Hand-over note, after the visit to the seat plant

The customer moves parts on castered carts and wants people off that job. They need a driverless tugger, low enough to drive in under a cart, couple to it, tow it along a fixed route and leave it. We expect to build 300 a year.

**Carts (fixed).** Up to 400 kg loaded. They measured 140 N to keep one rolling and 280 N to start it. The underside is 195 to 200 mm above the floor, with 400 mm clear between the castors. The catcher is a slot 32 to 34 mm wide, entered from below. Whatever enters must reach at least 30 mm up.

**Route (fixed).** Dry, level indoor floor, some dust, dips up to 8 mm. Magnetic tape 50 mm wide is already laid, with curves down to 1 m radius. Travel is forward only. Stations have 24 V, 8 A floor brushes at 90 mm centres.

**Vehicle**
- At least 40 m/min with a full cart.
- Two hours of mixed running on one charge, at 230 W average, from a 24 V supply.
- No longer than 1,550 mm (parking bays) and no heavier than 110 kg (their lift table).
- People walk the same aisles. It must stop from full speed, loaded, within 1.5 m, also with worn brakes, and be assessed to ISO 3691-4.
- A dead vehicle must be pushed clear by hand, even with no power.
- Their own fitters do the repairs, so a drive fault must not mean stripping the vehicle.

**Cost.** Works cost of 7,000 euros at that volume. Much of that will go on safety equipment, so the rest has to be plain.

**Our side.** We are an ordinary vehicle builder: machining, welding, sheet work, painting, and mechanical and electrical assembly. Regular suppliers cover castings, forgings, mouldings, extrusions, rubber, springs, heat treatment, plating and circuit boards.

## Design

**What the cart asks of the tyres**

I add 25 N for the vehicle's own rolling to the customer's figures: 165 N steady and 305 N to start. On 125 mm wheels that is 5.2 and 9.5 N m at each of two driven wheels. With 600 N on those wheels the friction needed is 0.28 and 0.51, which a dry floor should give.

The cart's underside at 195 mm sets the deck at 180 mm. The skirts stand 20 mm off the floor. Where a cart's castors stand in an 8 mm dip, only 187 mm is left. A sounder 16 mm high on the sloped panel would reach 191, so I take a flat one of 8 mm, which stays at 184. The scanner's hood lies 1 mm above the scanner, at 185.

**Steering without a steering motor**

A single driven wheel needs a second motor, reducer and brake to turn it. Two driven wheels on a free swivel steer by their difference in speed. At a 240 mm track and 11 N m each, they can turn the unit with 2 × 176 N × 0.12 m = 42 N m. The cost aim decides for this. Fixed rear wheels run 650 mm behind the swivel, so with the swivel on a 1 m tape curve it turns by asin(650/1000) = 41°. The stops stand at 90°.

**Fitting two motors between the wheels**

Each 100 W brushless gearmotor with its brake is 138 mm long. Two in line with the wheels make 276 + 80 = 356 mm, which sweeps a 377 mm circle. With skirts and clearance that is about 393 mm in a 400 mm passage, so it loses.

I put one motor ahead of the axle and one behind, 83 mm away, each reaching across the unit. A 06B chain over 15 and 18 teeth joins each to its wheel. The unit then swings on 165 mm inside skirts at 172 mm.

The torque is 0.32 N m × 20 × 18/15 × 0.85 = 6.5 N m a wheel, or 209 N in all. At 3,000/24 = 125 rpm the speed is 49 m/min. The peak is 11 N m, or 352 N.

**Keeping weight on the drive wheels**

The drive unit weighs about 215 N and needs 600. Dead weight for the other 385 N would be 39 kg, and the vehicle would reach 136 kg. Two springs do it instead, at 193 N each.

An arm hinged at the front bulkhead, 229 mm ahead and 100 mm up, would let 192 N of braking take 84 N off the tyres. So the unit slides straight up and down on two ground 20 mm posts, 194 mm before and behind the swivel, each in two ball bushes. The peak pull at the floor puts about 370 N on each lower bush if the posts share it equally, against a rating of 882 N. Travel is 10 mm down and 12 mm up.

At 215 mm height the peak pull takes 350 × 215/1,053 = 71 N off the front castors. They carry an estimated 74 N, of which a 3.5 kg steel plate in the nose gives 35. Without it the nose would rise and relax the springs.

**Pushing a dead vehicle**

A worm gearmotor turns a crank with a 10 mm throw, whose roller lifts the carrier until the wheels hang 10 mm clear. The force is 2 × 260 + 215 = 735 N, so 7.4 N m against 16 rated. The worm holds it there. Without power, a hexagon key through the deck hatch winds it.

**A pin with no room beneath it**

The catcher slot sets a 30 mm pin. Strength does not: 350 N at 58 mm above the bush gives 8 MPa, and C45 yields above 300. It rises to 237 mm and drops 50. Its tail then stands 25 mm off the floor, so no actuator fits below. A spring pushes it up, and a crank beside it pulls it down. If it meets the cart instead of the slot, the spring yields. The pin is C45, ground and chromed, 172 mm ahead of the rear axle so that the rear wheels take most of any side pull.

**Stopping for people**

I take 500 kg for vehicle and cart. Two 0.25 N m motor brakes give 2 × 0.25 × 24/0.0625 = 192 N at the tyres; I count 154 N when worn. From 0.82 m/s with 0.15 s delay the stop is 1.2 m. No bumper has that stroke, so a safety laser scanner guards at speed. The foam bumper, with 18 mm of travel and two switches, is the first guard only at the 0.05 m/s creep under a cart.

A programmable safety relay cuts two contactors in series and sets the brakes.

**Two batteries set the frame**

Two 12 V, 26 Ah lead blocks hold a nominal 624 Wh; two hours at 230 W take 460. Lead serves the cost aim better than lithium. Side by side the blocks are 332 mm wide. Frame tubes of 30 mm would leave only 320 mm even in a 380 mm body, and blocks in tandem would stretch the vehicle to about 1,576 mm. So the sides are 3 mm sheet with turned-in flanges, and the body is 350 wide. A contact plate under the tail meets the station brushes. Their 24 V, less about 0.7 V at the plate's diode, cannot fill batteries that need about 28.8 V, so a step-up charger is screwed to the tail plate above it. It gives 5.5 A at 28.8 V, or 158 W. At an expected 90 % that draws 7.6 A of the brushes' 8. An hour's running at 230 W takes 9.6 Ah, which needs at least 1.7 hours on the brushes.

**How the pieces are made**

- Chassis, covers and brackets: S235 sheet, laser cut and bent; the guide sensor's bracket is stainless. At 300 a year this needs no press tools. The chassis is welded and painted, with clinch nuts where sheet is too thin to tap.
- Bridge, carrier and bumper plate: S355 plate, laser cut, with bores and threads machined.
- Housings, sleeves and rods: turned from free-cutting steel. Shafts, hubs and cranks: C45.
- Tyres: TPU moulded onto grooved hubs. Bumper: moulded foam with draft.
- Bought: gearmotors, chains, bearings, castors, scanner, relay, step-up charger, sensors and switchgear.

**Cables through a turning joint**

The swivel shaft is hollow. Both motor cables and the guide sensor's cable rise through it, lie over the carrier, where a free length takes the twist, and drop to three plugs on the front bulkhead. The guide sensor turns with the unit, 30 mm above the floor.

**Building and repairing it**

Weld and paint the chassis, then fit the lift. Build the drive unit with its posts on the bench, raise it in from below, and bolt it to the bulkheads. Run it through its stroke before tightening the rear post, whose slots take up welding error. Then come the tow pin, bumper, castors, electrics, batteries, panel and covers. For a drive fault, unplug three connectors, free the steering encoder's head and lead from the carrier, take off the lift hook, undo the post brackets' eight screws and lower the unit out; the batteries stay in.

**Check against the brief**

- Rolling pull: met, 209 N against 165. Starting pull: to be tested. In an 8 mm dip the wheel load falls to about 490 N, and the friction needed rises to 0.62. If the tyres slip there, softer springs with more preload must keep the load up. In a curve it is missed: the 209 N allowed there does not restart a full cart. Ballast over the rear wheels must let the body bear the starting pull there, and the limit must then rise to 305 N; I have to work out how much ballast, within the 13 kg left.
- Speed: met on the straight, 49 m/min. Missed in curves, which are run at 15 m/min. At 40 m/min a full cart would pull 400 × 0.67²/1 = 180 N sideways, so will the customer accept 15 there?
- Supply: met, 24 V. Two hours at 230 W: to be tested. Discharged that fast, lead gives about three quarters of its nominal charge, here 470 Wh for 460, with nothing left for ageing. Unless the maker's figures for aged blocks show more, larger ones must go in. At continuous steady pull I expect only 1.2 hours.
- Length and passage: met on the straight, 1,400 mm of 1,550 and 354 mm of 400 over the bumper. In curves the cart swings by up to 45° about the pin. That its castors then clear the skirts isn't shown: I must draw it once the customer says how far they stand from the catcher.
- Under the cart: met on a level floor, but thinly. The lowered pin is the highest point at 187 mm, 8 below the lowest cart. Missed where that cart's castors stand in an 8 mm dip: the pin then has no room left, and needs a longer stroke.
- Catcher: met on a level floor, 33 mm of full-diameter pin in the highest cart. Missed with the vehicle in an 8 mm dip, which leaves 25 mm, so the longer stroke must also lift the pin higher. Raised, its tail has only 11 mm left in the lower bush, and lowered it is 2 mm above the spring's foot, so guide and crank must be laid out anew and the pin motor's torque checked.
- Mass: about 97 kg estimated against 110, without the ballast, the heavier nose plate or any larger batteries; to be weighed with them.
- Curves, tape and dips: met, 41° needed of 90, a 140 mm sensor over the 50 mm tape, and 10 mm of downward travel for 8.
- Stop: 1.2 m worked out with worn brakes, to be tested. ISO 3691-4: to be assessed.
- Station charging: the contacts match the brushes' 90 mm centres, and the step-up charger makes the 28.8 V from 7.6 A of their 8: to be tested. Drive repair: met, with eight screws, the hook, the encoder and three plugs.
- Pushing clear: met in the open, with the wheels wound 10 mm clear. With no power under a cart, the cart may cover the hatch and leave 15 mm for the key: missed. A latching hand pull through a side skirt must draw the pin down against its spring, so that the cart rolls off and frees the hatch; that is to be tested.
- Cost: not costed; it must be worked out against the 7,000 euros before release. Serving it are the unpowered swivel, lead batteries and untooled sheet.

Weak spots still open: the front castors keep only about 3 N at peak pull, and nothing if the catcher bears near the pin's top. The nose plate must grow until they stay loaded, within the same 13 kg. About 185 N across the pin would skid the body under braking, an estimate to be tested. So curves are run at 0.25 m/s, and peak pull is allowed only when the cart trails straight.

The model that follows doesn't yet have the ballast with its higher pull limit in curves, the heavier nose plate, the pin's longer stroke with its new guide and crank, or the hand pull. Its release waits for all four, for the works cost and the battery maker's figures, and for the customer's answers on the curve speed and the carts' castors.

design.py (build123d, millimetres) builds the pieces and their assembly, and ends with product, the parts list, where each made piece names the folder of its shop programs. Its other words: bodies: what moves as one, the first standing still; joins: how the copies of a body hold; joints: a tree, each at 0 in the pose drawn; stops: copies that meet at the end of a range; couples: gears, screws, belts and cables; followers: pushed along until they touch; rolls: how it runs on the floor; springs: their two ends; cables: drawn only; order: each copy with the way it comes from, and how far; show: about six seconds of the product at work; along: threaded on before the wire is fixed; carries: the load of its use; yearly: how many are made in a year; spec: the ratings, loads, sizes and flows of such a product; drives: what moves each axis. Part 1 of 5:

FILE: design.py
"""Low-profile tunnel tugger: x across, y rearward from the bumper's face, z up from the floor."""

import math

from build123d import *


UP, DOWN, FORE, AFT, LEFT, RIGHT = (0, 0, 1), (0, 0, -1), (0, -1, 0), (0, 1, 0), (-1, 0, 0), (1, 0, 0)
SIDES = (-1, 1)  # left, right
LOW = (Align.CENTER, Align.CENTER, Align.MIN)
HIGH = (Align.CENTER, Align.CENTER, Align.MAX)

# Screws
PITCH = {3: 0.5, 4: 0.7, 5: 0.8, 6: 1, 8: 1.25, 12: 1.75}
CLEAR = {3: 3.4, 4: 4.5, 5: 5.5, 6: 6.6}
SINK = {4: 9, 5: 11.2, 6: 13.5}  # countersinks for ISO 10642
TAP_RUN, DRILL_RUN = 2, 4  # pitches of thread and of core hole past a screw's tip
LEAD_IN = 0.5
EDGE_BREAK = 0.3  # on the cut edges of sheet that a hand meets
CLINCH = {4: (5.4, 7.9, 2), 5: (6.4, 8.7, 2), 6: (8.7, 11, 4)}  # self-clinching nuts: hole, body, height
DOWEL_PRESS, DOWEL_GRIP, DOWEL_SLIP = 0.02, 12, 0.03  # a dowel's hole is reamed so much under for so long, and so much over elsewhere

# Body
LENGTH, HALF = 1400, 175
DECK, NOSE = 180, 122
SKIRT = 20  # ground clearance
THIN, WALL, BULKHEAD, PLATE = 2, 3, 4, 6  # sheet thicknesses
INNER, UNDER, NOSE_UNDER = HALF - WALL, DECK - WALL, NOSE - WALL
FLOOR = SKIRT + WALL
FLANGE = 40  # the sides' top flanges
SIDE_START = 83
NOSE_FLANGE, BAY_FLANGE, REAR_FLANGE_Y = (135, 232), (362, 800), 991
NOSE_WALL_Y, NOSE_TAB, NOSE_TAB_END = 99, 85, 130
SHELF, SHELF_END = 70, 203  # the front castors' shelf
WEIGHT_T, WEIGHT_BOX = 20, (-169, 169, 106, 201)
WEIGHT_SCREW_IN = {6: 7, 4: 6}  # the castors and the tag reader are screwed into it
FRONT_WALL_TOP, REAR_WALL_TOP = 154, 172
TRAY_END, TRAY_TAB, TRAY_TAB_END = 998, 30, 1014
TRAY_FIXING, BULKHEAD_FIXING = [(0, 30), (0, 120)], [(s * 156, 72) for s in SIDES]  # holes that hold the battery tray and the pin bulkhead while their edges are broken
WELL_FRONT, WELL_BACK, WELL_OUT, SPINE = 1113, 1298, 134, 52
WELL_FLOOR, WELL_T = 125, 8  # underside and thickness
WELL_TOP = WELL_FLOOR + WELL_T
NOTCH_X, NOTCH_Y = 128, 1060  # the left well runs out through the side
TAIL_FLANGE_END, TAIL_T = 1362, 8  # the tail plate takes the carts' knocks and loads the rear wheels
TAIL_PLUGS = [(s * x, z) for s in SIDES for x, z in ((105, 160), (85, 143))]
PLUG_HOLE = 12
SOCKET_AT, SOCKET_HOLE = (-154, 151), 22  # charging socket
PILOT_AT, PILOT_HOLE = (-120, 141), 10  # the lead of its pilot contact
CHARGE_PLATE, CHARGE_POLE, CHARGE_POLE_X = (130, 70, 20), (30, 60), 45  # under the tail, for the floor brushes of the stations
CHARGE_PLATE_SCREWS = [(s * 20, SKIRT + CHARGE_PLATE[2] / 2) for s in SIDES]
CHARGER, CHARGER_Z = (120, 50, 45), 90  # step-up charger on the tail plate, over the charge plate: width, height and depth; its underside
CHARGER_SCREWS = [(s * 30, CHARGER_Z + CHARGER[1] / 2) for s in SIDES]
ANTENNA_AT, ANTENNA_HOLE = (-150, 1086), 12.5  # in the open, on the left well's floor
FRONT_GROMMETS = [(-148, 135), (63, 120), (148, 135)]  # power, switches, signals
UNIT_SOCKETS, UNIT_HOLE = {"left": (-100, 125), "right": (100, 125), "guide": (-63, 112)}, 20.3  # the drive unit plugs in here
DUCT, DUCT_Y, DUCT_Z = (5, 20, 0.4), (795, 1000), 160  # width, height and wall of the cable ducts beside the batteries
SPINE_GROMMET, READER_GROMMET = (-30, 149), (-30, 50)
BIG_GROMMET, SMALL_GROMMET = 25, 20  # holes

# Covers
SEAM = 1
NOSE_DECK_END = 242
NOSE_SCREWS = [(s * x, y) for s in SIDES for x, y in ((98, 117), (137, 117), (149, 161), (149, 215))]
SPARE_HOLES = [(-122, 111), (-74, 110), (-68, 130), (-56, 103), (78, 229), (87, 215), (163, 110)]  # for other nose fittings
SIGHT_X, SIGHT_Y, SIGHT_D = 53, 82, 18  # holes over the bumper switches
NOSE_GROMMET = (6, 212)
TAG_BOX, TAG_SCREW = (65, 124, 96, 132), (72, 121)
LID_FRONT, HINGE_Y, HINGE_X, HINGE_L, KNUCKLE = 355, 576, 101, 52, 6
LID_OPENING, LID_WINDOW = (20, 112, 396, 430), (12, 120, 384, 440)
LID_SCREWS = [(x, y) for x in (-5, 126) for y in (388, 424)]
LID_SWITCH, LID_SWITCH_AT, LID_SWITCH_SCREWS = (36, 21, 18), (63, 148), 22
LID_MAGNET_Y, LID_MAGNET_T = (357, 373), 12
LID_LEAD, EYE_D = 4, 6.5  # the status display's lead turns in a level loop under the hinge, between the eyes of two clips
LID_CLIP_AT, LID_CLIP, LID_CLIP_EYE = (90, 532), (16, 2, 3), 5  # under the lid: side and thickness of its base, its mouth, height of its eye
P_CLIP_AT, P_CLIP, P_CLIP_EYE = (141, 496), (10, 2.5), 10.5  # under the right flange: width and thickness of its tab, its eye's way from the screw
COVER_SCREWS = [(s * 148, y) for s in SIDES for y in (612, 999)]
RADIO_SCREWS = [(x, y) for x in (-71, -31) for y in (618, 670)]
HATCH_HALF, HATCH_FRONT, HATCH_BACK, HATCH_GAP = 110, 746, 973, 2
HATCH_SCREWS = [(s * x, y) for s in SIDES for x, y in ((102, 962), (102, 862), (60, 755))]
FINGER_HOLE_AT, FINGER_HOLE = (39, 825), 14
LEDGE_OUT, LEDGE_IN, LEDGE_T = 12, 17, 4
SIDE_COVER_X, SIDE_COVER_Y = 124, 1081
SIDE_COVER_SCREWS = [(150, 1098), (150, 1280)]
TAIL_BOLTS = [(s * x, 1322) for s in SIDES for x in (55, 109)] + [(0, 1340)]
TAIL_SCREWS = [(s * x, y) for s in SIDES for x, y in ((162, 1345), (63, 1352), (117, 1352))]

# Control panel: places are x, and the way down the slope as -y
PANEL_Y, SLOPE, PANEL_L = 353, 28, 113
FRAME_L, FRAME_BAND, FRAME_SILL, FRAME_T = 125, 16, 110, 4
PANEL_EAR, SILL_PLATE = (-128, -122), (116, 157, -124, -114)  # at the panel's foot, left and right
FRAME_GAP = (-134, 18)  # the display board passes here
PANEL_SCREWS = [(-142, -7), (27, -7), (127, -9), (-118, -106), (162, -106)]
KEY_AT, SELECTOR_AT, STOP_AT, SOUNDER_AT = (-140, -88), (-7, -89), (127, -85), (76, -36)
GREEN_AT, AMBER_AT = [(-107, -88), (36, -97), (58, -97)], (84, -86)
SWITCH_HOLE, BUTTON_HOLE, SOUNDER_HOLE = 22.3, 16.2, 30.3
OVERLAY_BOX, FILM = (-149, 34, -68, -1), 0.5
DIGIT_WINDOWS = [(-81, -56, -13, -4), (-51, -27, -13, -4), (-22, -7, -13, -4)]
FILTER_BOX = (-84, -4, -14.5, -2.5)
LAMPS, LAMP_HOLE = [(-125, -11.5 - 12.7 * k) for k in range(4)], 3.4
LAMP_ROOM = 4.5  # in the panel under the overlay
KEYPAD_BOX, KEYS = (-82, -6, -64, -16), (5, 4)
TAIL_SLOT_AT = (-44, -60)  # the keypad's tail
DISPLAY_BOARD = (-132, 16, -56, -1)
DISPLAY_POSTS = [(x, y) for x in (-108, 8) for y in (-8, -49)]
STANDOFF_L, STANDOFF_D, BOARD, BOARD_HOLE = 10, 4.2, 1.6, 3.2

# Nose fittings
SCANNER_Y, SCANNER_D, SCANNER_H, BAND = 107, 62, 60, (32, 44)
SCANNER_SCREWS = [(x, y) for x in (-16, 16) for y in (-16, 16)]
HOOD_HALF, HOOD_Y, HOOD_TOP, HOOD_EAR = 38, (74, 140), 185, 112
HOOD_BOLT = (126, 171)
STAND_Y, STAND_CHEEK = (140, 168), 128
STAND_SCREWS = [(-18, 156), (18, 156)]
TOWER_X, TOWER_Y, TOWER_Z, TOWER_D, TOWER_L = -52, 162, 147, 25, 114
TOWER_SCREWS = [(-72, TOWER_Y - 14), (-72, TOWER_Y + 14)]
LINK_BOX, LINK_Z = (-66, -20, 194, 227), (155, 175)  # optical data transceiver
LINK_SCREWS = [(-55, 204), (-31, 204)]

# Bumper
BUMPER_HALF, BUMPER_D, BUMPER_Z, BUMPER_R, BUMPER_EDGE, BUMPER_DRAFT = 177, 64, (48, 118), 45, 6, 1
BUMPER_TRAVEL, BUMPER_T = 18, 10  # pushed home in its middle, the plate bears 5 kN
BUMPER_RIM = (10, 8)  # the plate lies flush in the foam's back, so far from its ends and edges
BUMPER_WALL, BUMPER_RIB, BUMPER_CELLS, BUMPER_CELL = 12, 8, 5, 50  # the foam is a ribbed shell, whose cells fold round an ankle
# A push at the toe, 35 under the rods in bushes 59 long, trips the switches with 100 N at a friction of 0.35, and would lock only at 0.8.
ROD_X, ROD_Z, ROD_D, ROD_PLAY, ROD_END = 120, 90, 12, 0.2, 141
BUMPER_BUSH_D, BUMPER_SEAT, BUSH_FLAT = 18, 3, 8
BUSH_OVAL = 2.4  # the bores are so much wider than high: one corner of the bumper yields alone
LIMIT_HOLE = 12.5

# Suspension, about the swivel axis
SWIVEL_Y, WHEELBASE = 576, 650
FLOAT, OVERLIFT = 10, 2
# Each of the two posts runs in two ball bushes. The peak pull puts 500 N on a bush, the lift 400 N, and their friction is about 15 N.
POST_Y, POST_D, POST_OFF = 194, 20, 35
POST_BUSH, POST_BUSH_RIM = (32, 42), 28  # LM20UU: outside and length; the bore of what bears on its ends
POST_SLOT = 5  # the rear post finds its place in its bracket's slots, and is tightened once the carrier has run its stroke
POST_BRACKET, POST_BRACKET_HALF, POST_BRACKET_Z, POST_BRACKET_LIP = 5, 39, (25, 162), 15
POST_BRACKET_SCREWS = [(x, z) for x in (-31, 31) for z in (54, 116)]  # their heads lie in the drive bay
FRONT_WALL_Y, REAR_WALL_Y = SWIVEL_Y - POST_Y - POST_OFF - BULKHEAD, SWIVEL_Y + POST_Y + POST_OFF
POST_Z = (POST_BRACKET_Z[0] + POST_BRACKET, POST_BRACKET_Z[1] - POST_BRACKET)
CARRIER_Z, CARRIER_T, CARRIER_HALF, CARRIER_R, CARRIER_END = 142, 10, 28, 48, 26
SLEEVE_D, SLEEVE_LIP, SLEEVE_FLANGE, SLEEVE_FLANGE_T, SLEEVE_PCD = 40, 2, 64, 8, 52  # its four M5 keep the flange shut up to 250 N m
SLEEVE_Z = (POST_Z[0] + FLOAT, POST_Z[1] - FLOAT - OVERLIFT)
POST_BUSH_Z = (SLEEVE_Z[0] + SLEEVE_LIP, SLEEVE_Z[1] - 4 - POST_BUSH[1])
SLEEVE_GROOVE, BUSH_GROOVE = (37.5, 1.85, SLEEVE_Z[0] + 4), (33.7, 1.3, POST_BUSH_Z[1] + POST_BUSH[1])  # DIN 471 40, DIN 472 32
SLEEVE_CLIP_T, SPRING_RING_T = 1.75, 2.5  # DIN 471 40, DIN 988
FORK_Z, FORK_HALF, FORK_TIP, FORK_GAP, FORK_TAB, FORK_TAB_X = 100, 32, 20, 41.5, 12, 18  # the spring's upper seat
SPRING_Z = (SLEEVE_GROOVE[2] + SLEEVE_CLIP_T + SPRING_RING_T, FORK_Z - SPRING_RING_T)
BUFFER_D, BUFFER_H, BUFFER_PIN, BUFFER_X = 16, 7, 8, 38
FINGER_W, FINGER_R, FINGER_T, FINGER_HUB, FINGER_ROOT = 12, 42, 5, 24, 20
BUFFER_Y = (BUFFER_D + FINGER_W) / 2
ENCODER_RING, ENCODER_GAP, ENCODER_WAY = (46, 5), 0.3, 210  # outside and height of the coded ring; its reader's gap and bearing
READ_HEAD, READ_HEAD_SPACER, READ_HEAD_SCREWS = (30, 22, 5), 8, [(48, s * 7) for s in SIDES]  # it stands over the stop finger's sweep
SADDLE_Y, SADDLE, SADDLE_SCREWS = -100, (22, 10, 14), 38  # the cables turn in it
CLAMP_X, CLAMP_Y, CLAMP, CLAMP_SCREWS = 72, -164, (12, 34, 10), 26  # the cables leave the carrier here, outside the unit's swing
CLAMP_WAYS, CLAMP_SEAT = {6: 4, 4: -6}, 6.8  # each cable's place in the clamp, by its diameter; the seat of the screws' heads

# Lift
LIFT_X, LIFT_Z, CRANK_D, CRANK_DISC = 72, 151, 36, 24
LIFT_D, LIFT_BEARING, LIFT_BALL = 17, (30, 10), (25, 14)  # GE 17: bore; outside and width of its ring, and of its ball
LIFT_PLAY = 3  # the crank slides and tilts in that bearing, so the welded rear bulkhead may stand so far fore or aft, and lean
ROLLER_D, ROLLER_W, STUD_D, ROLLER_STUD, STUD_PLAIN = 16, 11, 6, 16, 8  # cam follower KR 16
BRIDGE_Y, BRIDGE_T, BRIDGE_LOW, BRIDGE_MID = SWIVEL_Y + 26, 8, 143, 159
BRIDGE_BLENDS = (12, 30)  # the bearing's boss runs out into the lower edge on these radii, inboard and outboard
BRIDGE_SLOT_X, BRIDGE_SLOT_Z, BRIDGE_SLOT = 140, 157, (44, 12)  # cable ways
LIFT_CRANK_Y = BRIDGE_Y + (BRIDGE_T - LIFT_BALL[1]) / 2 - LIFT_PLAY - CRANK_DISC
HOOK_X, HOOK_Y, HOOK_TIP, HOOK_T = (49, 77), (-53, -19), -7, 3
HOOK_SCREWS = [(sum(HOOK_X) / 2, y) for y in (-27, -44)]
LIFT_FACE_Y, LIFT_FOOT_X = 745, 107  # the lift motor's face
LIFT_FOOT_SCREWS, LIFT_WASHER = [(127, 114), (127, 158)], (5.5, 18, 2)  # DIN 440
LIFT_FOOT_HOLE = 9  # with the motor's own holes it gives 2.8 each way, to line the motor up with the bearing
# Worm gear motors: box length, width, height, shaft to end, can, its length, shaft, its length, cross pin, its way from the face, hole pattern, screw, hand key
LIFT_MOTOR = dict(box=(80, 60, 52), end=20, can=(50, 66), shaft=(12, 22), pin=(4, 14), pattern=(62, 44), screw=5, key=6)
PIN_MOTOR = dict(box=(70, 50, 46), end=20, can=(45, 56), shaft=(10, 20), pin=(3, 15.5), pattern=(56, 36), screw=4, key=0)

# Swivel and rocker
SWIVEL_BEARING, WHEEL_BEARING = (35, 55, 10), (20, 42, 12)  # 6907, 6004
SEAT_N7, JOURNAL_K6 = -0.02, 0.01  # press fits of their rings
SWIVEL_LOW = 100  # the lower bearing's underside
HOUSING_SPIGOT, HOUSING_FLANGE_T, HOUSING_PCD = 64, 8, 80
FOOT_D, FOOT_Z, FOOT_FLAT, SHAFT_TOP, SHAFT_SLOT = 50, (34, 97), 21.7, 155, 10
CABLE_BORE, CABLE_BORE_Z, CABLE_WINDOW, CABLE_WINDOW_Z = 24, 78, 22, 84
INSERT_X, INSERT_T, MOTOR_WAY, GUIDE_WAY = 16.5, 6, (5.5, -3), (0, 4)  # rubber inserts grip the cables in both windows
SHIM = 1
FINGER_Z = CARRIER_Z + SHIM
ROCKER_D, ROCKER_BUSH, ROCKER_STOP_D, ROCKER_STOP_HOLE, ROCKER_STOP_Z = 12, 14, 8, 9.5, 42
CROSS_Y, CROSS_Z = 23, (31, 88)

# Each drive side: origin on the axle at the side plate's inner face, x toward its motor, y up, z outward
WHEEL_D, WHEEL_W, TRACK, RIM_D = 125, 40, 240, 112
RIM_GROOVE, RIM_GROOVES = (RIM_D - 3, 6), (-13, 7)  # floor, width and lower edges of the grooves that key the tyre
AXLE_Z = WHEEL_D / 2
FRAME_HALF, FRAME_END, FRAME_Y = 72, 130, (-38.5, 55.5)
WHEEL_Z = TRACK / 2 - FRAME_HALF
BEARING_Z = WHEEL_Z - 11
STUB_M, STUB_THREAD = 12, 17
STUB_COLLAR, STUB_FLATS, STUB_FLAT_L = 25, 22, 10  # a spanner holds the collar by two flats while the nut is turned
CHAIN_PITCH, CHAIN_ROLLER, CHAIN_LINKS, CHAIN_Z = 9.525, 6.35, 34, 19.5  # ISO 606 06B-1
WHEEL_TEETH, MOTOR_TEETH, TOOTH_W = 18, 15, 5.3
CENTRES = 83.22  # 34 links round both sprockets
SPROCKET_BORE, SPROCKET_PCD, HUB_NECK = 29, 37, 44  # ISO 606 allows 44.67 beside 18 teeth
GEARHEAD, GEARHEAD_OFFSET, GEARHEAD_BOLT, GEARHEAD_BOSS, MOTOR_SHAFT = 90, 10, 36.8, 30, 15
MOTOR_BOLTS = [(x * GEARHEAD_BOLT, GEARHEAD_OFFSET + y * GEARHEAD_BOLT) for y in SIDES for x in SIDES]
TENSION = 3  # length of the slots; a spanner reaches the motor's screws behind the wheel
KEY_Z, SET_SCREW_Z = 29, 12.5
GUARD_T, GUARD_Y = 1.5, 36
EAR_SCREWS = [(118, -12), (118, 2)]
SENSOR_SIZE, SENSOR_Z, SENSOR_Y = (140, 17, 30), 30, FRAME_END + 2 * WALL  # it swings on a radius of 165, inside the closed skirts
SENSOR_SCREWS = [(-50, 52), (50, 52)]

# Tow pin, about its axis
PIN_Y, PIN_D, PIN_TOP, PIN_HOLE = 1054, 30, 237, 72
PIN_STROKE, PIN_BOTTOM, PIN_BORE, PIN_BORE_TOP = 50, 75, 21, 135
PIN_DECK_SCREWS = [(x, y) for x in (-35, 35) for y in (-30, 30)]
PIN_PLATE_FRONT = 1018
GUIDE_D, GUIDE_BORE, GUIDE_LOW, GUIDE_FLANGE, GUIDE_FLANGE_T, GUIDE_PCD = 50, 34, 66, 78, 8, 65
PIN_BUSH_L = 20
GUIDE_SLOT, GUIDE_SLOT_R, GUIDE_ACCESS = (14.6, 87, 153), 3.2, 12
FOLLOWER_Z, FOLLOWER_T, FOLLOWER_SEAT, FOLLOWER_PAD = 150, 10, 12, (30, 52, -34, 46)
FOLLOWER_SCREW_X = -7
PIN_CRANK_X, PIN_CRANK_HUB, CRANK_T = 53.5, 12, 10
PIN_CRANK_Z = FOLLOWER_Z + ROLLER_D / 2 - PIN_STROKE / 2
PIN_WEB_X, PIN_WEB_Y = 71, (-40, 52)
PIN_BRACKET_SCREWS = [(96, -25), (96, 25)]
PIN_FOOT_SCREWS = [(-22, 40), (22, 40)]
PIN_SWITCHES = [(41, FOLLOWER_Z - FOLLOWER_T / 2 - drop) for drop in (0, PIN_STROKE)]  # outside the crank's circle
PIN_SWITCH_X = FOLLOWER_PAD[1] + 1  # the gap is set by their nuts
SPRING_GUIDE_D, SPRING_GUIDE_L = 14, 58

# Coil springs: wire, outside diameter, active coils, free and fitted length
POST_SPRING = (4, 50, 4, 78, SPRING_Z[1] - SPRING_Z[0])  # 193 N each, 260 N lifted
PIN_SPRING = (1.5, 19, 22, 184, PIN_BORE_TOP - FLOOR)  # 31 N up, 53 N down
BUMPER_SPRING = (1.5, 23, 4, 48, NOSE_WALL_Y - BUMPER_SEAT - BUMPER_D)  # 21 N each, 44 N pushed home

# Castors and electrics
FRONT_CASTOR, FRONT_CASTOR_HOLES, FRONT_WHEEL_D, TRAIL = (118, 150), (48, 48), 50, 23
REAR_CASTOR, REAR_CASTOR_HOLES, REAR_WHEEL_D = (126, SWIVEL_Y + WHEELBASE), (60, 80), 100
BATTERY, TERMINALS, HANDLE = (166, 175, 125), (58, 62), (90, 20, 22)
# Cellular rubber with a slick skin: the six pads round the batteries leave them play, and only the strap's is squeezed
BATTERY_PAD, PAD_PLAY, PAD_FITTED, PAD_CORNER, PAD_Z = (100, 60, 5), 0.5, 3.5, 5, 68
BATTERY_AT, BATTERY_TOP = ((BATTERY[0] + PAD_PLAY) / 2, 902), FLOOR + BATTERY[2]
STRAP_HALF, STRAP_TONGUE, STRAP_SCREW_Y, STRAP_T = 16, 20, 1007, 4
STRAP_Z = BATTERY_TOP + PAD_FITTED
FUSE_Y, FUSE_SCREWS = BATTERY_AT[1], 76
BATTERY_PLUG, BATTERY_PLUG_AT, BATTERY_PLUG_SCREWS = (36, 16), (-72, 161), 50
READER_Y, READER_SCREWS = 145, 50
BAY_Y, BAY_FRONT, BAY_HALF, BAY_RIM, BAY_T = 269, 206, 167, 48, 4  # the control tray's middle, front edge, half width, rim and thickness
BAY_FLOOR, UNIT_BASE = SKIRT + BAY_T, 4
BAY_RIM_SCREWS = [(s * x, 40) for s in SIDES for x in (90, 150)]
CONTROL_BOARD, CONTROL_POSTS = (140, 110), (130, 100)
DRIVER_X, DRIVER_SCREWS, CONTACTOR_X, CONTACTOR_SCREWS, RELAY_X, RELAY_SCREWS = 136, 112, -90, 48, 90, 96
DRIVER, CONTACTOR, RELAY, CONTACTOR_STUD, CONTACTORS_Y = (54, 98, 34), (36, 36, 40), (35, 82, 50), 10, (31, -31)
# The middles of the keyed sockets on the control board and under the display board
SOCKETS = {"key": (-48, -47), "reader": (-30, -47), "tower": (-12, -47), "scanner": (6, -47), "transceiver": (24, -47), "safety": (44, -47),
           "supply": (-62, -28), "left driver": (-62, 22), "lift": (62, -24), "pin motor": (62, 0), "right driver": (62, 22),
           "safety signals": (-34, 10), "precharge": (31, 11),
           "start": (-44, 33), "selector": (-30, 33), "angle": (-14, 33), "left": (4, 33), "right": (17, 33), "reset": (30, 33), "sounder": (43, 33),
           "guide": (-49, 47), "display": (-15, 47), "radio": (6, 47), "status": (22, 47), "pin up": (37, 47), "pin down": (50, 47)}
LINK_SOCKET, KEYPAD_SOCKET = (-12, -46), (-44, -48)


def at(x, y, z, up=UP, along=None):
    """A place whose z points along up."""
    return Location(Plane((x, y, z), x_dir=along or (AFT if abs(up[0]) == 1 else RIGHT), z_dir=up))


def corners(across, along, x=0, y=0):
    return [(x + i * across / 2, y + j * along / 2) for i in SIDES for j in SIDES]


def pair(apart, x=0, y=0):
    return [(x + s * apart / 2, y) for s in SIDES]


def ring_of(pcd, count, start=0):
    return [(pcd / 2 * math.cos(a), pcd / 2 * math.sin(a)) for a in (math.radians(start + 360 * k / count) for k in range(count))]


def patch(x0, x1, y0, y1, radius=0, mode=Mode.ADD):
    """A rectangle between two x and two y."""
    with Locations(((x0 + x1) / 2, (y0 + y1) / 2)):
        if radius:
            RectangleRounded(abs(x1 - x0), abs(y1 - y0), radius, mode=mode)
        else:
            Rectangle(abs(x1 - x0), abs(y1 - y0), mode=mode)


def block(x0, x1, y0, y1, z0, z1, mode=Mode.ADD):
    with Locations(((x0 + x1) / 2, (y0 + y1) / 2, (z0 + z1) / 2)):
        Box(abs(x1 - x0), abs(y1 - y0), abs(z1 - z0), mode=mode)


def outline(*points, mode=Mode.ADD):
    """A polygon through points in either sense."""
    turn = sum(a[0] * b[1] - a[1] * b[0] for a, b in zip(points, points[1:] + points[:1]))
    Polygon(*(points if turn > 0 else points[::-1]), align=None, mode=mode)


def holes(d, places, depth=None):
    with Locations(*places):
        Hole(d / 2, depth)


def sunk_holes(m, places, depth=None):
    with Locations(*places):
        CounterSinkHole(CLEAR[m] / 2, SINK[m] / 2, depth, counter_sink_angle=90)


def clinch_holes(m, places, depth=None):
    holes(CLINCH[m][0], places, depth)


def reamed_holes(d, places, depth=None):
    with Locations(*places):
        CounterSinkHole(d / 2, d / 2 + LEAD_IN, depth, counter_sink_angle=90)


def blind_threads(m, screw_in, places):
    """Tapped holes for screws that enter screw_in deep, with the core hole and the drill's point beyond."""
    core, drilled = m - PITCH[m], screw_in + DRILL_RUN * PITCH[m]
    with Locations(*places):
        Cylinder(m / 2, screw_in + TAP_RUN * PITCH[m], align=HIGH, mode=Mode.SUBTRACT)
        Cylinder(core / 2, drilled, align=HIGH, mode=Mode.SUBTRACT)
        with Locations((0, 0, -drilled)):
            Cone(0, core / 2, core / 2 / math.tan(math.radians(59)), align=HIGH, mode=Mode.SUBTRACT)


def bent(t, *points):
    """The section of sheet t thick that lies to the left of points, bent square at an inside radius of t."""
    path = [Vector(p) for p in points]
    ways = [(b - a).normalized() for a, b in zip(path, path[1:])]
    lefts = [Vector(-w.Y, w.X) * t for w in ways]
    other = [path[0] + lefts[0], *(p + a + b for p, a, b in zip(path[1:], lefts, lefts[1:])), path[-1] + lefts[-1]]
    with BuildSketch() as section:
        outline(*[(p.X, p.Y) for p in path + other[::-1]])
        for k, (a, b) in enumerate(zip(ways, ways[1:]), 1):
            outer, inner = (path[k], other[k]) if a.cross(b).Z > 0 else (other[k], path[k])
            fillet(section.vertices().sort_by_distance(outer)[0], 2 * t)
            fillet(section.vertices().sort_by_distance(inner)[0], t)
    return section.sketch


def stepped(start, *steps, edge=LEAD_IN, bore=False):
    """The (diameter, z) outline of steps (diameter, up to z) from z = start, with its free edges chamfered."""
    points, sign = [], 1 if bore else -1
    for k, (d, end) in enumerate(steps):
        before, after = (0 <= j < len(steps) and sign * (steps[j][0] - d) < 0 for j in (k - 1, k + 1))
        points += [(d, start)] if before else [(d + 2 * sign * edge, start), (d, start + edge)]
        points += [(d, end)] if after else [(d, end - edge), (d + 2 * sign * edge, end)]
        start = end
    return points


def half_section(outside, bore=None):
    """The sketch that a turned piece is revolved from."""
    bore = bore or [(0, outside[0][1]), (0, outside[-1][1])]
    with BuildSketch(Plane.XZ) as section:
        outline(*[(d / 2, z) for d, z in outside + bore[::-1]])
    return section.sketch


def groove(d, width, z, to):
    """A groove from z up, between its floor d and the diameter to."""
    with BuildSketch(Plane.XZ) as section:
        patch(d / 2, to / 2, z, z + width)
    revolve(section.sketch, Axis.Z, mode=Mode.SUBTRACT)


def motor_holes(motor):
    """The fixing holes of a worm gear motor, about its shaft; the can lies toward -x."""
    return corners(*motor["pattern"], x=motor["end"] - motor["box"][0] / 2)


# Chassis. Cross walls lie flat, front face up: x across, y the height.


def make_right_side(last_flange=WELL_BACK - WALL, clip=True):
    """Outer face on x = 0, flanges toward -x."""
    rise, frame_top = math.tan(math.radians(SLOPE)), DECK - THIN / math.cos(math.radians(SLOPE))
    foot, head = (PANEL_Y - (frame_top - z) / rise for z in (NOSE_UNDER, UNDER))
    flanges = [(*NOSE_FLANGE, NOSE_UNDER), (*BAY_FLANGE, UNDER), (REAR_FLANGE_Y, last_flange, UNDER)]  # none over the batteries
    with BuildPart() as side:
        with BuildSketch(Plane.YZ):
            outline((SIDE_START, SKIRT), (LENGTH, SKIRT), (LENGTH, UNDER), (head, UNDER), (foot, NOSE_UNDER), (SIDE_START, NOSE_UNDER))
            for y0, y1, top in flanges:
                patch(y0, y1, top - 2 * WALL, top, mode=Mode.SUBTRACT)
                with Locations((y0 - WALL / 2, top), (y1 + WALL / 2, top)):
                    SlotOverall(6 * WALL, WALL, rotation=90, mode=Mode.SUBTRACT)  # bend reliefs
        extrude(amount=-WALL)
        for y0, y1, top in flanges:
            with BuildSketch(Plane.XZ.offset(-y1)):
                add(bent(WALL, (0, top - 3 * WALL), (0, top), (-FLANGE, top)))
            extrude(amount=y1 - y0)
        screws = [(x, y, NOSE_UNDER) for x, y in NOSE_SCREWS] + [(x, y, UNDER) for x, y in COVER_SCREWS + SIDE_COVER_SCREWS]
        clinch_holes(4, [(x - HALF, y, z) for x, y, z in screws if x > 0 and any(y0 < y < y1 for y0, y1, _ in flanges)], WALL)
        if clip:
            holes(3, [(P_CLIP_AT[0] - HALF, P_CLIP_AT[1], UNDER)], WALL)
    return side.part


def make_left_side():
    with BuildPart() as side:
        add(make_right_side(NOTCH_Y - WALL, clip=False))
        block(-FLANGE, 0, NOTCH_Y - WALL, WELL_BACK, WELL_TOP, DECK, Mode.SUBTRACT)
        mirror(about=Plane.YZ, mode=Mode.REPLACE)
    return side.part


SHELF_SCREWS = {6: [(s * x, y) for s in SIDES for x, y in corners(*FRONT_CASTOR_HOLES, *FRONT_CASTOR)], 4: [(0, READER_Y + s * READER_SCREWS / 2) for s in SIDES]}


def make_nose_bulkhead():
    """Two tabs for the nose deck, the bumper's wall on y = 0, the castors' shelf, the control bay's front."""
    apron = SHELF_END - WALL - NOSE_WALL_Y
    with BuildPart() as bulkhead:
        with BuildSketch(Plane.YZ):
            add(bent(WALL, (NOSE_TAB_END - NOSE_WALL_Y, NOSE_UNDER), (0, NOSE_UNDER), (0, SHELF), (apron, SHELF), (apron, SKIRT)))
        extrude(amount=INNER, both=True)
        block(-NOSE_TAB, NOSE_TAB, 0, NOSE_TAB_END, NOSE_UNDER - 3 * WALL, NOSE, Mode.SUBTRACT)
        with BuildSketch(Plane.XZ):
            with Locations(*[(s * ROD_X, ROD_Z) for s in SIDES]):
                Circle(BUMPER_BUSH_D / 2 + 0.15)
            patch(-INNER, INNER, SHELF, ROD_Z - BUSH_FLAT - 0.15, mode=Mode.SUBTRACT)
        extrude(amount=-WALL, mode=Mode.SUBTRACT)
        holes(LIMIT_HOLE, [at(s * SIGHT_X, 0, ROD_Z, FORE) for s in SIDES], WALL)
        holes(SMALL_GROMMET, [at(READER_GROMMET[0], apron, READER_GROMMET[1], FORE)], WALL)
        clinch_holes(4, [(x, y - NOSE_WALL_Y, NOSE_UNDER) for x, y in NOSE_SCREWS if y < NOSE_TAB_END], WALL)
        for m, places in SHELF_SCREWS.items():
            holes(CLEAR[m], [(x, y - NOSE_WALL_Y, SHELF + WALL) for x, y in places], WALL)
    return bulkhead.part


def make_nose_weight():
    """x and y as on the vehicle, lying on z = 0."""
    with BuildPart() as weight:
        with BuildSketch():
            patch(*WEIGHT_BOX, 3)
            for s in SIDES:
                patch(s * (SIGHT_X - 28), s * (SIGHT_X + 28), 0, 162, 4, Mode.SUBTRACT)  # a bumper switch comes out here
                patch(s * (ROD_X - 13), s * (ROD_X + 13), 0, ROD_END + BUMPER_TRAVEL + 15, 4, Mode.SUBTRACT)  # the bumper's rod runs here
        extrude(amount=WEIGHT_T)
        for m, places in SHELF_SCREWS.items():
            blind_threads(m, WEIGHT_SCREW_IN[m], [at(x, y, 0, DOWN) for x, y in places])
    return weight.part


BAY_UNITS = [(-DRIVER_X, 0, DRIVER_SCREWS), (DRIVER_X, 0, DRIVER_SCREWS), *[(CONTACTOR_X, y, CONTACTOR_SCREWS) for y in CONTACTORS_Y], (RELAY_X, 0, RELAY_SCREWS)]
BAY_SCREWS = [(x, y + s * apart / 2) for x, y, apart in BAY_UNITS for s in SIDES]


def make_control_tray():
    """About the middle of the control bay. Its rim is screwed to the front bulkhead; its other edges stand clear of the frame's welds."""
    back = FRONT_WALL_Y - BAY_Y
    with BuildPart() as tray:
        with BuildSketch(Plane.YZ):
            add(bent(BAY_T, (BAY_FRONT - BAY_Y, SKIRT), (back, SKIRT), (back, BAY_RIM)))
        extrude(amount=BAY_HALF, both=True)
        holes(STANDOFF_D, [(x, y, SKIRT) for x, y in corners(*CONTROL_POSTS)], BAY_T)
        holes(4, [(x, y, SKIRT) for x, y in BAY_SCREWS], BAY_T)
        holes(5, [at(x, back, z, AFT) for x, z in BAY_RIM_SCREWS], BAY_T)
    return tray.part


def make_front_bulkhead():
    with BuildPart() as bulkhead:
        with BuildSketch():
            patch(-INNER, INNER, SKIRT, FRONT_WALL_TOP)
        extrude(amount=-BULKHEAD)
        holes(5, POST_BRACKET_SCREWS)
        holes(4, pair(LID_SWITCH_SCREWS, *LID_SWITCH_AT))
        holes(CLEAR[5], BAY_RIM_SCREWS)
        holes(BIG_GROMMET, FRONT_GROMMETS)
        holes(UNIT_HOLE, UNIT_SOCKETS.values())
    return bulkhead.part


def make_rear_bulkhead():
    (plug_x, plug_z), (width, height) = BATTERY_PLUG_AT, BATTERY_PLUG
    with BuildPart() as bulkhead:
        with BuildSketch():
            patch(-INNER, INNER, SKIRT, REAR_WALL_TOP)
            patch(-STRAP_TONGUE / 2 - 0.5, STRAP_TONGUE / 2 + 0.5, STRAP_Z - 1.5, STRAP_Z + STRAP_T + 0.2, mode=Mode.SUBTRACT)  # the battery strap hooks in here
            patch(plug_x - width / 2 - 1, plug_x + width / 2 + 1, plug_z - height / 2 - 1, DECK, 1, Mode.SUBTRACT)  # the battery plug passes here
            for s in SIDES:
                patch(s * (INNER - DUCT[0] - 1), s * HALF, DUCT_Z - DUCT[1] / 2 - 1, DECK, 1, Mode.SUBTRACT)
        extrude(amount=-BULKHEAD)
        holes(5, POST_BRACKET_SCREWS)
        holes(4, pair(BATTERY_PLUG_SCREWS, *BATTERY_PLUG_AT))
        holes(LIFT_FOOT_HOLE, LIFT_FOOT_SCREWS)
    return bulkhead.part


def make_bridge():
    """Carries the lift crank over the drive unit."""
    edge, shoulder = HALF - FLANGE - 2, UNDER - 2 * WALL
    with BuildPart() as bridge:
        with BuildSketch() as flat:
            patch(-INNER, INNER, BRIDGE_LOW, shoulder)
            patch(-edge, edge, shoulder, UNDER)
            patch(-CARRIER_R, CARRIER_R, BRIDGE_LOW - 10, BRIDGE_MID, 6, Mode.SUBTRACT)
            with Locations((LIFT_X, LIFT_Z)):
                Circle(LIFT_BEARING[0] / 2 + 3)
            for s, blend in zip(SIDES, BRIDGE_BLENDS):
                fillet(flat.vertices().sort_by_distance((LIFT_X + s * LIFT_BEARING[0] / 2, BRIDGE_LOW))[0], blend)
            with Locations(*[(s * BRIDGE_SLOT_X, BRIDGE_SLOT_Z) for s in SIDES]):
                SlotOverall(*BRIDGE_SLOT, mode=Mode.SUBTRACT)
        extrude(amount=-BRIDGE_T)
        reamed_holes(LIFT_BEARING[0] + SEAT_N7, [(LIFT_X, LIFT_Z)])
    return bridge.part


def make_battery_tray():
    """Its front edge on y = 0."""
    front = REAR_WALL_Y + BULKHEAD
    back = TRAY_END - front
    with BuildPart() as tray:
        with BuildSketch(Plane.YZ):
            add(bent(WALL, (0, SKIRT), (back, SKIRT), (back, STRAP_Z - WALL), (TRAY_TAB_END - front, STRAP_Z - WALL)))
        extrude(amount=INNER, both=True)
        for s in SIDES:
            block(s * TRAY_TAB, s * INNER, back - WALL, TRAY_TAB_END, STRAP_Z - 3 * WALL, DECK, Mode.SUBTRACT)
        with BuildSketch(Plane.XY.offset(SKIRT)):
            with Locations(*[(s * BATTERY_AT[0], BATTERY_AT[1] - front) for s in SIDES]):
                RectangleRounded(110, 110, 15)  # drains the battery box
        extrude(amount=WALL, mode=Mode.SUBTRACT)
        holes(CLEAR[6], [(x, y, FLOOR) for x, y in TRAY_FIXING], WALL)
        clinch_holes(5, [(0, STRAP_SCREW_Y - front, STRAP_Z)], WALL)
    return tray.part


def make_pin_bulkhead():
    notch, edge, shoulder = WALL - NOTCH_X, HALF - FLANGE, UNDER - 2 * WALL
    with BuildPart() as bulkhead:
        with BuildSketch():
            outline((-INNER, SKIRT), (INNER, SKIRT), (INNER, shoulder), (edge, shoulder), (edge, UNDER), (notch, UNDER), (notch, WELL_FLOOR), (-INNER, WELL_FLOOR))
            patch(-140, 140, SKIRT + 25, WELL_FLOOR - 25, 15, Mode.SUBTRACT)  # hand hole to the pin unit
        extrude(amount=-WALL)
        holes(SMALL_GROMMET, [SPINE_GROMMET])
        holes(CLEAR[6], BULKHEAD_FIXING)
    return bulkhead.part


def make_pin_plate():
    """About the pin, top face on z = 0."""
    with BuildPart() as plate:
        with BuildSketch():
            patch(WALL - NOTCH_X, HALF - FLANGE, PIN_PLATE_FRONT - PIN_Y, WELL_FRONT - WALL - PIN_Y)
        extrude(amount=-PLATE)
        holes(GUIDE_D + 0.5, [(0, 0)])
        sunk_holes(5, ring_of(GUIDE_PCD, 4, 45) + PIN_BRACKET_SCREWS)
        holes(4, PIN_DECK_SCREWS)
    return plate.part


def make_well_floor():
    """About the rear axle, top face on z = 0."""
    front, back, tongue = (y - REAR_CASTOR[1] for y in (WELL_FRONT, WELL_BACK, NOTCH_Y - WALL))
    with BuildPart() as floor:
        with BuildSketch():
            patch(-INNER, INNER, front, back)
            patch(-INNER, WALL - NOTCH_X, tongue, front)
            patch(-SPINE + 15, SPINE - 15, front + 20, back - 20, 15, Mode.SUBTRACT)
        extrude(amount=-WELL_T)
        holes(8, [p for s in SIDES for p in corners(*REAR_CASTOR_HOLES, s * REAR_CASTOR[0])])
        holes(ANTENNA_HOLE, [(ANTENNA_AT[0], ANTENNA_AT[1] - REAR_CASTOR[1])])
    return floor.part


def make_notch_wall():
    """About the notch's corner, standing on z = 0."""
    with BuildPart() as wall:
        with BuildSketch():
            add(bent(WALL, (NOTCH_X - HALF, -WALL), (WALL, -WALL), (WALL, WELL_FRONT - NOTCH_Y)))
        extrude(amount=UNDER - WELL_TOP)
    return wall.part


def make_spine_wall():
    with BuildPart() as wall:
        with BuildSketch():
            patch(0, WELL_BACK - WELL_FRONT, WELL_TOP, UNDER)
        extrude(amount=-WALL)
    return wall.part


def make_tail_bulkhead():
    """Front face on y = 0."""
    with BuildPart() as bulkhead:
        with BuildSketch(Plane.YZ):
            add(bent(WALL, (TAIL_FLANGE_END - WELL_BACK, UNDER), (0, UNDER), (0, WELL_FLOOR - 25)))
        extrude(amount=INNER, both=True)
        for d, places in ((PLUG_HOLE, TAIL_PLUGS), (SOCKET_HOLE, [SOCKET_AT]), (PILOT_HOLE, [PILOT_AT]), (SMALL_GROMMET, [SPINE_GROMMET])):
            holes(d, [at(x, 0, z, FORE) for x, z in places], WALL)
        for m, places in ((6, TAIL_BOLTS), (4, TAIL_SCREWS)):
            clinch_holes(m, [(x, y - WELL_BACK, UNDER) for x, y in places], WALL)
    return bulkhead.part


def make_tail_plate():
    with BuildPart() as plate:
        with BuildSketch():
            patch(-INNER, INNER, SKIRT, UNDER)
        extrude(amount=-TAIL_T)
        sunk_holes(5, [at(x, z, -TAIL_T, DOWN) for x, z in CHARGE_PLATE_SCREWS + CHARGER_SCREWS])
    return plate.part


def make_panel_frame():
    with BuildPart() as frame:
        with BuildSketch():
            patch(-INNER, INNER, -FRAME_L, 0)
            patch(12 - INNER, INNER - 12, -FRAME_SILL, -FRAME_BAND, 4, Mode.SUBTRACT)
            patch(*FRAME_GAP, -FRAME_BAND, 0, mode=Mode.SUBTRACT)
            with Locations(*[(x, y - 3) for x, y in PANEL_SCREWS if y < -FRAME_BAND]):
                RectangleRounded(13, 19, 4)  # ears for the lower screws
        extrude(amount=-FRAME_T)
        holes(4, PANEL_SCREWS)
    return frame.part


# Covers: x and y as on the vehicle, top face on z = 0, but the lid's window has its underside there


def make_nose_deck():
    with BuildPart() as deck:
        with BuildSketch():
            patch(-HALF, HALF, BUMPER_D, NOSE_DECK_END, 2)
        extrude(amount=-WALL)
        sunk_holes(4, NOSE_SCREWS)
        holes(SIGHT_D, [(s * SIGHT_X, SIGHT_Y) for s in SIDES])
        holes(SMALL_GROMMET, [NOSE_GROMMET])
        holes(CLEAR[3], [(x, y + SCANNER_Y) for x, y in SCANNER_SCREWS])
        clinch_holes(4, STAND_SCREWS + TOWER_SCREWS + [TAG_SCREW])
        holes(CLEAR[4], LINK_SCREWS + SPARE_HOLES)
    return deck.part


def hinge_notches():
    with Locations(*[(s * HINGE_X, HINGE_Y) for s in SIDES]):
        Rectangle(HINGE_L + 2, KNUCKLE + 1, mode=Mode.SUBTRACT)


def make_lid():
    with BuildPart() as lid:
        with BuildSketch():
            patch(-HALF, HALF, LID_FRONT, HINGE_Y - SEAM, 2)
            patch(*LID_OPENING, 2, Mode.SUBTRACT)
            hinge_notches()
        extrude(amount=-WALL)
        sunk_holes(4, LID_SCREWS)
    return lid.part


def make_lid_window():
    with BuildPart() as window:
        with BuildSketch():
            patch(*LID_WINDOW, 2)
        extrude(amount=THIN)
    return window.part


def make_middle_cover():
    front = HINGE_Y + SEAM
    with BuildPart() as cover:
        with BuildSketch():
            outline((-HALF, front), (HALF, front), (HALF, SIDE_COVER_Y - SEAM), (SIDE_COVER_X, SIDE_COVER_Y - SEAM), (SIDE_COVER_X, WELL_FRONT), (SPINE, WELL_FRONT),
                    (SPINE, WELL_BACK - SEAM), (-SPINE, WELL_BACK - SEAM), (-SPINE, WELL_FRONT), (-NOTCH_X, WELL_FRONT), (-NOTCH_X, NOTCH_Y), (-HALF, NOTCH_Y))
            patch(-HATCH_HALF - HATCH_GAP, HATCH_HALF + HATCH_GAP, HATCH_FRONT - 0.5, HATCH_BACK + HATCH_GAP, 2, Mode.SUBTRACT)
            hinge_notches()
        extrude(amount=-WALL)
        holes(PIN_HOLE, [(0, PIN_Y)])
        sunk_holes(4, COVER_SCREWS + RADIO_SCREWS + [(x, y + PIN_Y) for x, y in PIN_DECK_SCREWS])
    return cover.part


def make_hatch_ledge():
    with BuildPart() as ledge:
        with BuildSketch():
            patch(-HATCH_HALF - LEDGE_OUT, HATCH_HALF + LEDGE_OUT, HATCH_FRONT - LEDGE_OUT, HATCH_BACK + LEDGE_OUT, 6)
            patch(LEDGE_IN - HATCH_HALF, HATCH_HALF - LEDGE_IN, HATCH_FRONT + LEDGE_IN, HATCH_BACK - 8, 6, Mode.SUBTRACT)
        extrude(amount=-LEDGE_T)
        holes(4, HATCH_SCREWS)
    return ledge.part


def make_hatch():
    """Over the battery plug, the fuse and the lift's hand key. The batteries are charged in place, at every station; worn ones lift out by their handles with the middle cover off."""
    with BuildPart() as hatch:
        with BuildSketch():
            patch(-HATCH_HALF, HATCH_HALF, HATCH_FRONT, HATCH_BACK, 2)
        extrude(amount=-WALL)
        holes(FINGER_HOLE, [FINGER_HOLE_AT])
        sunk_holes(4, HATCH_SCREWS)
    return hatch.part


def make_side_cover():
    with BuildPart() as cover:
        with BuildSketch():
            patch(WELL_OUT, HALF, SIDE_COVER_Y + 2 * SEAM, WELL_BACK - SEAM, 2)
        extrude(amount=-WALL)
        sunk_holes(4, SIDE_COVER_SCREWS)
    return cover.part


def make_tail_cover():
    with BuildPart() as cover:
        with BuildSketch():
            patch(-HALF, HALF, WELL_BACK, LENGTH, 2)
        extrude(amount=-WALL)
        holes(CLEAR[6], TAIL_BOLTS)
        sunk_holes(4, TAIL_SCREWS)
    return cover.part

# Control panel: its face on z = 0, its top edge on y = 0


def make_panel():
    with BuildPart() as panel:
        with BuildSketch():
            patch(1 - HALF, HALF - 1, -PANEL_L, 0, 2)
            patch(1 - HALF, PANEL_EAR[0], PANEL_EAR[1], -PANEL_L / 2, 2)
            patch(*FILTER_BOX, mode=Mode.SUBTRACT)
            with Locations(TAIL_SLOT_AT):
                SlotOverall(28, 3, mode=Mode.SUBTRACT)
            with Locations(*[(x, y + 11) for x, y in (KEY_AT, SELECTOR_AT)]):
                Rectangle(3.2, 3.9, mode=Mode.SUBTRACT)  # IEC 60947-5-1 key notch
        extrude(amount=-THIN)
        holes(SWITCH_HOLE, [KEY_AT, SELECTOR_AT, STOP_AT])
        holes(BUTTON_HOLE, GREEN_AT + [AMBER_AT])
        holes(SOUNDER_HOLE, [SOUNDER_AT])
        holes(LAMP_ROOM, LAMPS)
        holes(STANDOFF_D, DISPLAY_POSTS)
        holes(CLEAR[4], PANEL_SCREWS)
    return panel.part


def make_sill_plate():
    with BuildPart() as plate:
        with BuildSketch():
            patch(*SILL_PLATE, 1)
        extrude(amount=-THIN)
    return plate.part


def make_overlay():
    x0, x1, y0, y1 = OVERLAY_BOX
    with BuildPart() as overlay:
        with BuildSketch():
            outline((x0, y1), (x0, y0 + 16), (x0 + 14, y0), (x1, y0), (x1, y1))
            for window in DIGIT_WINDOWS:
                patch(*window, 0.5, Mode.SUBTRACT)
            with Locations(TAIL_SLOT_AT):
                SlotOverall(28, 3, mode=Mode.SUBTRACT)
        extrude(amount=FILM)
        holes(LAMP_HOLE, LAMPS)
        holes(CLEAR[4], PANEL_SCREWS[:2])
    return overlay.part


def make_display_filter():
    x0, x1, y0, y1 = FILTER_BOX
    with BuildPart() as pane:
        with BuildSketch():
            patch(x0 + 0.2, x1 - 0.2, y0 + 0.2, y1 - 0.2, 0.5)
        extrude(amount=-THIN)
    return pane.part


def make_display_board():
    with BuildPart() as board:
        with BuildSketch():
            patch(*DISPLAY_BOARD)
        extrude(amount=BOARD)
        holes(BOARD_HOLE, DISPLAY_POSTS)
    return board.part


def make_control_board():
    with BuildPart() as board:
        Box(*CONTROL_BOARD, BOARD, align=LOW)
        holes(BOARD_HOLE, corners(*CONTROL_POSTS))
    return board.part


# Nose fittings: x and y as on the vehicle, the nose deck on z = 0


def make_scanner_stand():
    half, (front, back), (bolt_y, bolt_z) = HOOD_HALF - THIN, STAND_Y, HOOD_BOLT
    top = bolt_z - NOSE + 8
    with BuildPart() as stand:
        with BuildSketch(Plane.XZ.offset(-back)):
            add(bent(THIN, (-half, top), (-half, 0), (half, 0), (half, top)))
        extrude(amount=back - bolt_y + 10)
        with BuildSketch(Plane.YZ):
            outline((front, 0), (back, 0), (back, 14), (front, top), (bolt_y - 10, top), (bolt_y - 10, top - 16), (STAND_CHEEK, 4 * THIN), (front, 4 * THIN))
        extrude(amount=half, both=True, mode=Mode.INTERSECT)
        clinch_holes(5, [at(0, bolt_y, bolt_z - NOSE, RIGHT)])
        holes(CLEAR[4], STAND_SCREWS, THIN)
    return stand.part


def make_scanner_hood():
    top, (front, back), (bolt_y, bolt_z) = HOOD_TOP - NOSE, HOOD_Y, HOOD_BOLT
    with BuildPart() as hood:
        with BuildSketch(Plane.XZ.offset(-back)):
            add(bent(THIN, (HOOD_HALF, top - 24), (HOOD_HALF, top), (-HOOD_HALF, top), (-HOOD_HALF, top - 24)))
        extrude(amount=back - HOOD_EAR)
        with BuildSketch(Plane.XY.offset(top)):
            patch(-HOOD_HALF, HOOD_HALF, front, HOOD_EAR - THIN, 2)
            patch(3 * THIN - HOOD_HALF, HOOD_HALF - 3 * THIN, front, HOOD_EAR)
        extrude(amount=-THIN)
        holes(CLEAR[5], [at(0, bolt_y, bolt_z - NOSE, RIGHT)])
    return hood.part


def make_tower_bracket():
    with BuildPart() as bracket:
        with BuildSketch(Plane.XZ.offset(-TOWER_Y)):
            add(bent(WALL, (TOWER_X - 28, 0), (TOWER_X + WALL, 0), (TOWER_X + WALL, 40)))
        extrude(amount=22, both=True)
        holes(8.5, [at(0, TOWER_Y, TOWER_Z - NOSE, RIGHT)])
        holes(CLEAR[4], TOWER_SCREWS, WALL)
    return bracket.part


def make_transceiver_bracket():
    (x0, x1, y0, y1), top = LINK_BOX, LINK_Z[0] - NOSE
    with BuildPart() as bracket:
        with BuildSketch(Plane.YZ.offset(x0)):
            add(bent(THIN, (y0, 0), (y1, 0), (y1, top), (y0, top)))
        extrude(amount=x1 - x0)
        clinch_holes(4, LINK_SCREWS, THIN)
        holes(CLEAR[4], [(x, y, top) for x, y in LINK_SCREWS], THIN)
    return bracket.part


def make_fleet_tag():
    with BuildPart() as tag:
        with BuildSketch():
            patch(*TAG_BOX, 2)
        extrude(amount=THIN)
        holes(CLEAR[4], [TAG_SCREW])
    return tag.part


# Bumper: x across, y the height, z forward from its back
BUMPER_PLATE = (BUMPER_RIM[0] - BUMPER_HALF, BUMPER_HALF - BUMPER_RIM[0], BUMPER_Z[0] + BUMPER_RIM[1], BUMPER_Z[1] - BUMPER_RIM[1])


def make_bumper():
    (low, high), lean = BUMPER_Z, BUMPER_D * math.tan(math.radians(BUMPER_DRAFT))
    with BuildPart() as bumper:
        with BuildSketch():
            patch(-BUMPER_HALF, BUMPER_HALF, low, high)
        with BuildSketch(Plane.XY.offset(BUMPER_D)):
            patch(lean - BUMPER_HALF, BUMPER_HALF - lean, low + lean, high - lean)
        loft(ruled=True)
        fillet(bumper.edges().group_by(Axis.Z)[-1].filter_by(Axis.Y), BUMPER_R)
        fillet([e for e in bumper.edges() if e.center().Z > 1 and abs(e.center().Y - (low + high) / 2) > 20], BUMPER_EDGE)
        with BuildSketch():
            x0, x1, y0, y1 = BUMPER_PLATE
            patch(x0 - 0.5, x1 + 0.5, y0 - 0.5, y1 + 0.5, 6.5)
        extrude(amount=BUMPER_T, taper=BUMPER_DRAFT, mode=Mode.SUBTRACT)
        with BuildSketch(Plane.XY.offset(BUMPER_T)):
            with Locations((0, (low + high) / 2)):
                with GridLocations(BUMPER_CELL + BUMPER_RIB, 0, BUMPER_CELLS, 1):
                    RectangleRounded(BUMPER_CELL, high - low - 2 * BUMPER_WALL, 6)
        extrude(amount=BUMPER_D - BUMPER_T - BUMPER_WALL, taper=BUMPER_DRAFT, mode=Mode.SUBTRACT)
    return bumper.part


def make_bumper_plate():
    with BuildPart() as plate:
        with BuildSketch():
            patch(*BUMPER_PLATE, 6)
        extrude(amount=BUMPER_T)
        holes(6, [(s * ROD_X, ROD_Z) for s in SIDES])
    return plate.part


# Rod and bush: z is the vehicle's y, from the plate's rear face and from the bulkhead's front face
ROD_L = ROD_END - BUMPER_D
BUMPER_ROD = stepped(0, (ROD_D - ROD_PLAY, ROD_L), (BUMPER_BUSH_D, ROD_L + 4))
BUSH_NOSE, BUSH_TAIL = BUMPER_D + BUMPER_TRAVEL - NOSE_WALL_Y, ROD_END - NOSE_WALL_Y
BUMPER_BUSH = stepped(BUSH_NOSE, (BUMPER_BUSH_D, -BUMPER_SEAT), (26, 0), (BUMPER_BUSH_D, BUSH_TAIL)), stepped(BUSH_NOSE, (ROD_D, BUSH_TAIL), bore=True)
BUMPER_BUSH_GROOVE = (17, 1.3, WALL)  # DIN 471 18


def make_bumper_rod():
    """A headed spacer; its screw is reached from behind."""
    with BuildPart() as rod:
        revolve(half_section(BUMPER_ROD), Axis.Z)
        Hole(CLEAR[6] / 2)
    return rod.part


def make_bumper_bush():
    with BuildPart() as bush:
        revolve(half_section(*BUMPER_BUSH), Axis.Z)
        groove(*BUMPER_BUSH_GROOVE, BUMPER_BUSH_D + 2)
        with BuildSketch():
            SlotCenterToCenter(BUSH_OVAL, ROD_D)
        extrude(amount=BUSH_TAIL, both=True, mode=Mode.SUBTRACT)
        block(-BUMPER_BUSH_D, BUMPER_BUSH_D, BUSH_FLAT, BUMPER_BUSH_D, 0, BUSH_TAIL, Mode.SUBTRACT)  # keeps the oval level
    return bush.part


def make_spring(wire, outer, coils, free, fitted):
    with BuildPart() as spring:
        Cylinder(outer / 2, fitted, align=LOW)
        Hole(outer / 2 - wire)
    return spring.part
